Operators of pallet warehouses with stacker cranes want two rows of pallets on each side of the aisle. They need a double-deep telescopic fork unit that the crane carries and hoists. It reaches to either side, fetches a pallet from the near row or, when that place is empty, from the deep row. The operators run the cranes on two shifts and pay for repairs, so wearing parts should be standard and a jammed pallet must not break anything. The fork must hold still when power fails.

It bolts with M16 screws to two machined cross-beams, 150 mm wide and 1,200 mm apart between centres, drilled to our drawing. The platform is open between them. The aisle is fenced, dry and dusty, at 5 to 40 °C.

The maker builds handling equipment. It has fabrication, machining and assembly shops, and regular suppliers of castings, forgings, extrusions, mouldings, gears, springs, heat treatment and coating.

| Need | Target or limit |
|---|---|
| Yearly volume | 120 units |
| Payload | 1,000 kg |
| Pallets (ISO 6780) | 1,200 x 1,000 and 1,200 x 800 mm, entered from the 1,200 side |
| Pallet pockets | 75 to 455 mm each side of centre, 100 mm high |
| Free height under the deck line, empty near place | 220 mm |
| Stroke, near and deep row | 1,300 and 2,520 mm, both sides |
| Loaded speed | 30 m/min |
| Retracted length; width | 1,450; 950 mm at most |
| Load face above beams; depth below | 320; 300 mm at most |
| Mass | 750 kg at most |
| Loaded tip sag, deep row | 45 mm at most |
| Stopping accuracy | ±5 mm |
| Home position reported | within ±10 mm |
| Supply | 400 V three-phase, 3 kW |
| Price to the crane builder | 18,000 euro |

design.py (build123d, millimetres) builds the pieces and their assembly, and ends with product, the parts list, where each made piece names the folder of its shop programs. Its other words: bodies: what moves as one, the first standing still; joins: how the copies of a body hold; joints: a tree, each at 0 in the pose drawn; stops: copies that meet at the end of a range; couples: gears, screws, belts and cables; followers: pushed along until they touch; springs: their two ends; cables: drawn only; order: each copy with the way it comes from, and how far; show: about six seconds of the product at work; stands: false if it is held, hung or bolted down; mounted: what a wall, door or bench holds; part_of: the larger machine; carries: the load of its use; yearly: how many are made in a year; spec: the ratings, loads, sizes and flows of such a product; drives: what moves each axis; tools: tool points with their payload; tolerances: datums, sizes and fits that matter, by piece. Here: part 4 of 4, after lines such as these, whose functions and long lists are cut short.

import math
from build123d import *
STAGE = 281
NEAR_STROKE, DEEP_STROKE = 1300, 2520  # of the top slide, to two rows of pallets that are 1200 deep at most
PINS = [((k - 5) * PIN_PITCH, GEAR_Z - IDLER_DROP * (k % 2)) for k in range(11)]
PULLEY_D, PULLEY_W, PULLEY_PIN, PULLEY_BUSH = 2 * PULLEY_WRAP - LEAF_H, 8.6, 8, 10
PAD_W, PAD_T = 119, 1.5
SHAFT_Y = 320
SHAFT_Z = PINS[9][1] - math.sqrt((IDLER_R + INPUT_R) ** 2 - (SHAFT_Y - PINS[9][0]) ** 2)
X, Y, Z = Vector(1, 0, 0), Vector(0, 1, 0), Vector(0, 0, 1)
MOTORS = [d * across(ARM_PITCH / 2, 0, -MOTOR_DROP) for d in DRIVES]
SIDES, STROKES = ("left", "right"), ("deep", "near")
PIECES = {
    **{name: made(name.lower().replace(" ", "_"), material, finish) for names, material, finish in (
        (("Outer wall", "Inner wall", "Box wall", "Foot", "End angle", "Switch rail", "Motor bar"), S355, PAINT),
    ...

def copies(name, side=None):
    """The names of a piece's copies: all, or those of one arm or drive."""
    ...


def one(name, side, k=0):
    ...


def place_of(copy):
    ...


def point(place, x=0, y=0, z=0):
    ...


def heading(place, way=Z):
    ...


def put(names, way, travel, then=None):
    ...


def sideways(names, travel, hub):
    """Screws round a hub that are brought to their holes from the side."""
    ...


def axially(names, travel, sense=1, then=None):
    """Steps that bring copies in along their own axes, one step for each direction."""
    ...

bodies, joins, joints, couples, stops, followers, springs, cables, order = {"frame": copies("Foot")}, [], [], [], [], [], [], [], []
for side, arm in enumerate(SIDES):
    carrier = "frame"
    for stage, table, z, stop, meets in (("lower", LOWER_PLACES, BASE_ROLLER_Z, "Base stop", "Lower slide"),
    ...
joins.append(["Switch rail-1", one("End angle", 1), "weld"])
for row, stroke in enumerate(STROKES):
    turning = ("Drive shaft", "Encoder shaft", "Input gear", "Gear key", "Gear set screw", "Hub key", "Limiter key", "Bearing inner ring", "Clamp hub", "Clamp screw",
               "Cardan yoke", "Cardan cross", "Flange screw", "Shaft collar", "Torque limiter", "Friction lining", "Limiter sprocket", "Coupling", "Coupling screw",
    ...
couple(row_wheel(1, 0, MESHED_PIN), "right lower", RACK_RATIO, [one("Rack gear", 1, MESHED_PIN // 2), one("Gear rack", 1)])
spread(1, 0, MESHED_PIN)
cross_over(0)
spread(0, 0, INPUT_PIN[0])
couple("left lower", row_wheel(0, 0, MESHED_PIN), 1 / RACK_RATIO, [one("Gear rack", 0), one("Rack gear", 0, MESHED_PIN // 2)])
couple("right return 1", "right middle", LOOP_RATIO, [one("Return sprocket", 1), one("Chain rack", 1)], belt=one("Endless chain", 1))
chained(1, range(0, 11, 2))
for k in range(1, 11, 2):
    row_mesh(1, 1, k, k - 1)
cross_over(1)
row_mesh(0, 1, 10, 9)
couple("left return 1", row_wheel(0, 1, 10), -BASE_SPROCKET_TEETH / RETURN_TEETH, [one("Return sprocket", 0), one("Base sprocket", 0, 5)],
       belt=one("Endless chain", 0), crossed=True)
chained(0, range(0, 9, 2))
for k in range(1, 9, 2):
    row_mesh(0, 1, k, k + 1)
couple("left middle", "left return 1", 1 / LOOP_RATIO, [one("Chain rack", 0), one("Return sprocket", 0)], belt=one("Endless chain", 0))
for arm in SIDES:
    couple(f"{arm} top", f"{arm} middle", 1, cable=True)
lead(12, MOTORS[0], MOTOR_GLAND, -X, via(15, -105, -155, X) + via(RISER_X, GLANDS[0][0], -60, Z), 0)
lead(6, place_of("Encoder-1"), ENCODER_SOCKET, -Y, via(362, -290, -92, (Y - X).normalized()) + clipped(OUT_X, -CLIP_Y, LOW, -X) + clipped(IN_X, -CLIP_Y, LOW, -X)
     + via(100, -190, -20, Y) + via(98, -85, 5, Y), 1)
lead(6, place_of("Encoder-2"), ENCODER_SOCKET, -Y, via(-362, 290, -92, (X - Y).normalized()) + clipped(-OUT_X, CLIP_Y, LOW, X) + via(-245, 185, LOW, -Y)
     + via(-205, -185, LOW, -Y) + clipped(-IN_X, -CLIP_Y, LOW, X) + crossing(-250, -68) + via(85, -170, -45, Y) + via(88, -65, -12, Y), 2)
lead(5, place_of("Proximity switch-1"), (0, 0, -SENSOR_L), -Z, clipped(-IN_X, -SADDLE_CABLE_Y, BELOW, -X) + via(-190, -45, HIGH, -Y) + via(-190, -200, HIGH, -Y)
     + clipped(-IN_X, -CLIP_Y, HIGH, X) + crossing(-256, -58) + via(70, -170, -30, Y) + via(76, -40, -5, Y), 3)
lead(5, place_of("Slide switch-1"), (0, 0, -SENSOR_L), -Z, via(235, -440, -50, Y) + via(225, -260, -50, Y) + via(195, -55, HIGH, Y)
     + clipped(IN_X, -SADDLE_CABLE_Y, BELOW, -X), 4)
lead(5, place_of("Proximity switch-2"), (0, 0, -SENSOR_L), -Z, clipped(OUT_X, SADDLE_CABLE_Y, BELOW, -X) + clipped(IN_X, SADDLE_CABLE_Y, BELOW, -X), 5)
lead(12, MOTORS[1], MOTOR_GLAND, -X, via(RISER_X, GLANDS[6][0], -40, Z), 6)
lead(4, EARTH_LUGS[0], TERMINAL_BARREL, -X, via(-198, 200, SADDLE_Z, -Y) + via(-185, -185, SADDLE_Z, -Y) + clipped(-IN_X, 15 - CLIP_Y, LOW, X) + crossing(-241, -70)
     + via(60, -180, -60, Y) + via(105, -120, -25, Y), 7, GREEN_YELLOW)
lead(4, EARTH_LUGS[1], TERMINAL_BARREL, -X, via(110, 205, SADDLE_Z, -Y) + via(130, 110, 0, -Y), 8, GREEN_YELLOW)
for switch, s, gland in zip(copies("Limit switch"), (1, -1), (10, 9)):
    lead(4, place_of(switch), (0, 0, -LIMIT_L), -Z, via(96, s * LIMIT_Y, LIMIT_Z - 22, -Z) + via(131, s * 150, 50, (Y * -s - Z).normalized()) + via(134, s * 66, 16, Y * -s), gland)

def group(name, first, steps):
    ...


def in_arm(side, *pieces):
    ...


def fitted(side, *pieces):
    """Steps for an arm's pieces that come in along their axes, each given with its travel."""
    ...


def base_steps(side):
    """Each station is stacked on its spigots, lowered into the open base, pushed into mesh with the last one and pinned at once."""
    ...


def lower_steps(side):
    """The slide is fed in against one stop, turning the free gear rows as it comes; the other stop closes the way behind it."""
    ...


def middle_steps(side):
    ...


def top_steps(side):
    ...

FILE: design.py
def shaft_steps(side):
    steps = []
    for row, stroke in enumerate(STROKES):
        k = int(row != side)
        shaft, away = one(("Drive shaft", "Encoder shaft")[k], row), Vector(0, (2 * row - 1) * (SHAFT_Y - PINS[9][0]), SHAFT_Z - PINS[9][1])
        keyed_shaft = group(f"{SIDES[side]} {stroke} shaft", [shaft], axially([one("Gear key", row, k)], 15))
        steps += [put([one("Input gear", row, k)], away.normalized(), 120), put(keyed_shaft, heading(place_of(shaft)), 250)]
    steps += axially(in_arm(side, "Gear set screw"), 15, then=Z * -90) + axially(in_arm(side, "Bearing outer ring", "Bearing inner ring"), 85)
    return steps + fitted(side, ("Bearing cover", 70), ("Cover screw", 25), ("Shaft collar", 70), ("Hub key", 15), ("Limiter key", 15), ("Clamp hub", 60))


# Each arm is built on its own; the cardans go on the pilots of the right one, and the left one is pushed up to them
left_arm, right_arm = (group(f"{arm} arm", copies("Foot", side), base_steps(side) + lower_steps(side) + middle_steps(side) + top_steps(side) + shaft_steps(side))
                       for side, arm in enumerate(SIDES))
order += [{"put": right_arm}, *[put(copies("Cardan yoke", row) + copies("Cardan cross", row), -X, 40) for row in (0, 1)], put(left_arm, -X, 40)]
for row, stroke in enumerate(STROKES):
    out = heading(MOTORS[row])
    for k, hub in enumerate(copies("Clamp hub", row)):
        order += sideways(copies("Flange screw", row)[4 * k:][:4], 22, hub)
        order += axially(copies("Clamp screw", row)[2 * k:][:2], 62, then=Vector(heading(place_of(hub))) * 80)
    order += [{"group": f"{stroke} motor", "steps": [{"put": [one(piece, row) for piece in ("Gearmotor", "Fan cowl", "Rating plate", "Gearmotor shaft")]},
                                                     put(copies("Motor shim", row), Z, 20), put(copies("Motor bar", row), Z, 20), put(copies("Motor screw", row), Z, 70)]},
              put([f"@{stroke} motor"], -Z, 60), *axially(copies("Lug screw", row), 90), put(copies("Motor sprocket", row), out, 50),
              put(copies("Torque limiter", row) + copies("Friction lining", row) + copies("Limiter sprocket", row), out, 70),
              *axially(copies("Coupling", row), 20),
              {"group": f"{stroke} encoder", "steps": [{"put": [one("Encoder", row), one("Encoder rotor", row)]}, *axially(copies("Encoder bell", row), 40, -1),
                                                       *axially(copies("Encoder screw", row), 60)]},
              put([f"@{stroke} encoder"], heading(MOTORS[row], -Z), 50), *sideways(copies("Bell screw", row), 20, one("Encoder bell", row))]
order += axially(copies("Coupling screw"), 60) + axially(copies("End washer"), 20) + axially(copies("End screw"), 30) + [{"put": copies("Drive chain"), "in_place": "wound"}]
order += [put(copies("Plunger guide") + copies("Sensor bracket"), X, 30), put(copies("Guide screw") + copies("Bracket screw"), X, 50, Z * 220),
          put(copies("Plunger spring"), X, 30)]
for side, arm in enumerate(SIDES):
    steps = [{"put": copies("Plunger", side)}, put(copies("Roller spacer", side), -X, 20), put(copies("Plunger roller", side), -X, 20)]
    order += [{"group": f"{arm} plunger", "steps": steps}, put([f"@{arm} plunger"], Z, 140)]
order += [put(copies("Plunger clip") + copies("Flag"), X, 40), put(copies("Flag screw"), -Z, 10, X * 50),
          put(copies("Switch nut"), X, 30), put(copies("Proximity switch"), -Z, 30), *axially(copies("Slide switch nut"), 120),
          put(["Slide switch-1"], -Z, 130), *axially(copies("Limit switch"), 30, -1), *axially(copies("Limit switch nut"), 40)]
order += axially(copies("Connector box"), 30) + axially(copies("Box screw"), 20) + axially(copies("Cable saddle"), 30, -1, Z * -80)
order += axially(copies("Earth lug"), 10, then=Z * -80) + axially(copies("Saddle screw") + copies("Earth screw"), 30, then=Z * -80)

product = {
    "name": "Double-deep telescopic pallet fork",
    "yearly": 120,
    "pieces": PIECES,
    "bodies": bodies,
    "joins": joins,
    "joints": joints,
    "stops": stops,
    "couples": couples,
    "followers": followers,
    "springs": springs,
    # Rated: 185 N m at 50 Hz (deep) or 142 N m at 65 Hz (near), x 23/15 x 30/24 at a radius of 45 or 48.2 mm, less a fifth for losses.
    # Peak: where the limiters slip, set to 320 N m (deep) and 250 N m (near). Either way the top slide runs at 30 m/min or a little more.
    "drives": [
        {"joint": "right lower", "by": ["Gearmotor-1", "Gearmotor shaft-1"], "rated": 6300, "peak": 7100, "speed": 180, "brake": True},
        {"joint": "right middle", "by": ["Gearmotor-2", "Gearmotor shaft-2"], "rated": 4500, "peak": 5150, "speed": 250, "brake": True, "with": "right lower"},
    ],
    "tools": [{"on": pad, "at": point(place_of(pad), z=PAD_T), "payload_kg": 500} for pad in copies("Pad")],
    # Supply and control stand in the crane's cabinet; they come in at the connector box's three keyed M23 sockets.
    #   400 V three-phase, 10 A fuses: one inverter a motor, 3.4 A rated, 5.1 A peak; cores of 1.5 mm2 and earth in the 12 mm motor leads (glands 1 and 7).
    #   24 V DC, 4 A fuse, brakes: one contactor output a brake, 1 A each; a pair in each motor lead, and another for the motor's thermistor.
    #   24 V DC, 1 A fuse, sensors: two encoders, 125 mA each, on screened 6 mm leads to the inverters' position inputs (glands 2 and 3);
    #   three centre switches and two limit switches, 10 mA each, on leads to PLC inputs (glands 4 to 6, 10 and 11). The fans sit on the motor shafts.
    #   The crane may travel only while all three centre switches are on; with both limit switches off, the drives may only run back.
    #   Earth: from the box's stud to each motor's frame, and by a 4 mm2 lead to a screw of its own on a bare spot of each base (glands 8 and 9).
    #   The crane's stop button opens both inverters' safe-torque-off channels and the brake contactors, so that the brakes' springs close.
    "cables": cables,
    "order": order,
    "show": [{"move": {"right lower": -STAGE, "right middle": -STAGE}, "seconds": 1},
             {"move": {"right middle": -NEAR_STROKE / 2 - STAGE}, "seconds": 1},
             {"move": {"right middle": -STAGE}, "seconds": 1},
             {"move": {"right lower": DEEP_STROKE / 3 - STAGE, "right middle": DEEP_STROKE / 3 - STAGE}, "seconds": 2},
             {"move": {"right lower": 0, "right middle": 0}, "seconds": 1.5}],
    "carries": [{"on": copies("Pad"), "newtons": 9810}],
    "stands": False,
    "mounted": copies("Foot"),
    "part_of": "stacker crane",
    "tolerances": {"Pulley": {"features": [{"at": [0, 0, PULLEY_W / 2], "size": "H7"}]}},
    "spec": {"grams": 650000,
             "volts": 400, "watts": 3000,
             "loads": [{"joint": "deep shaft", "newton_metres": 320}, {"joint": "near shaft", "newton_metres": 250}]},
}
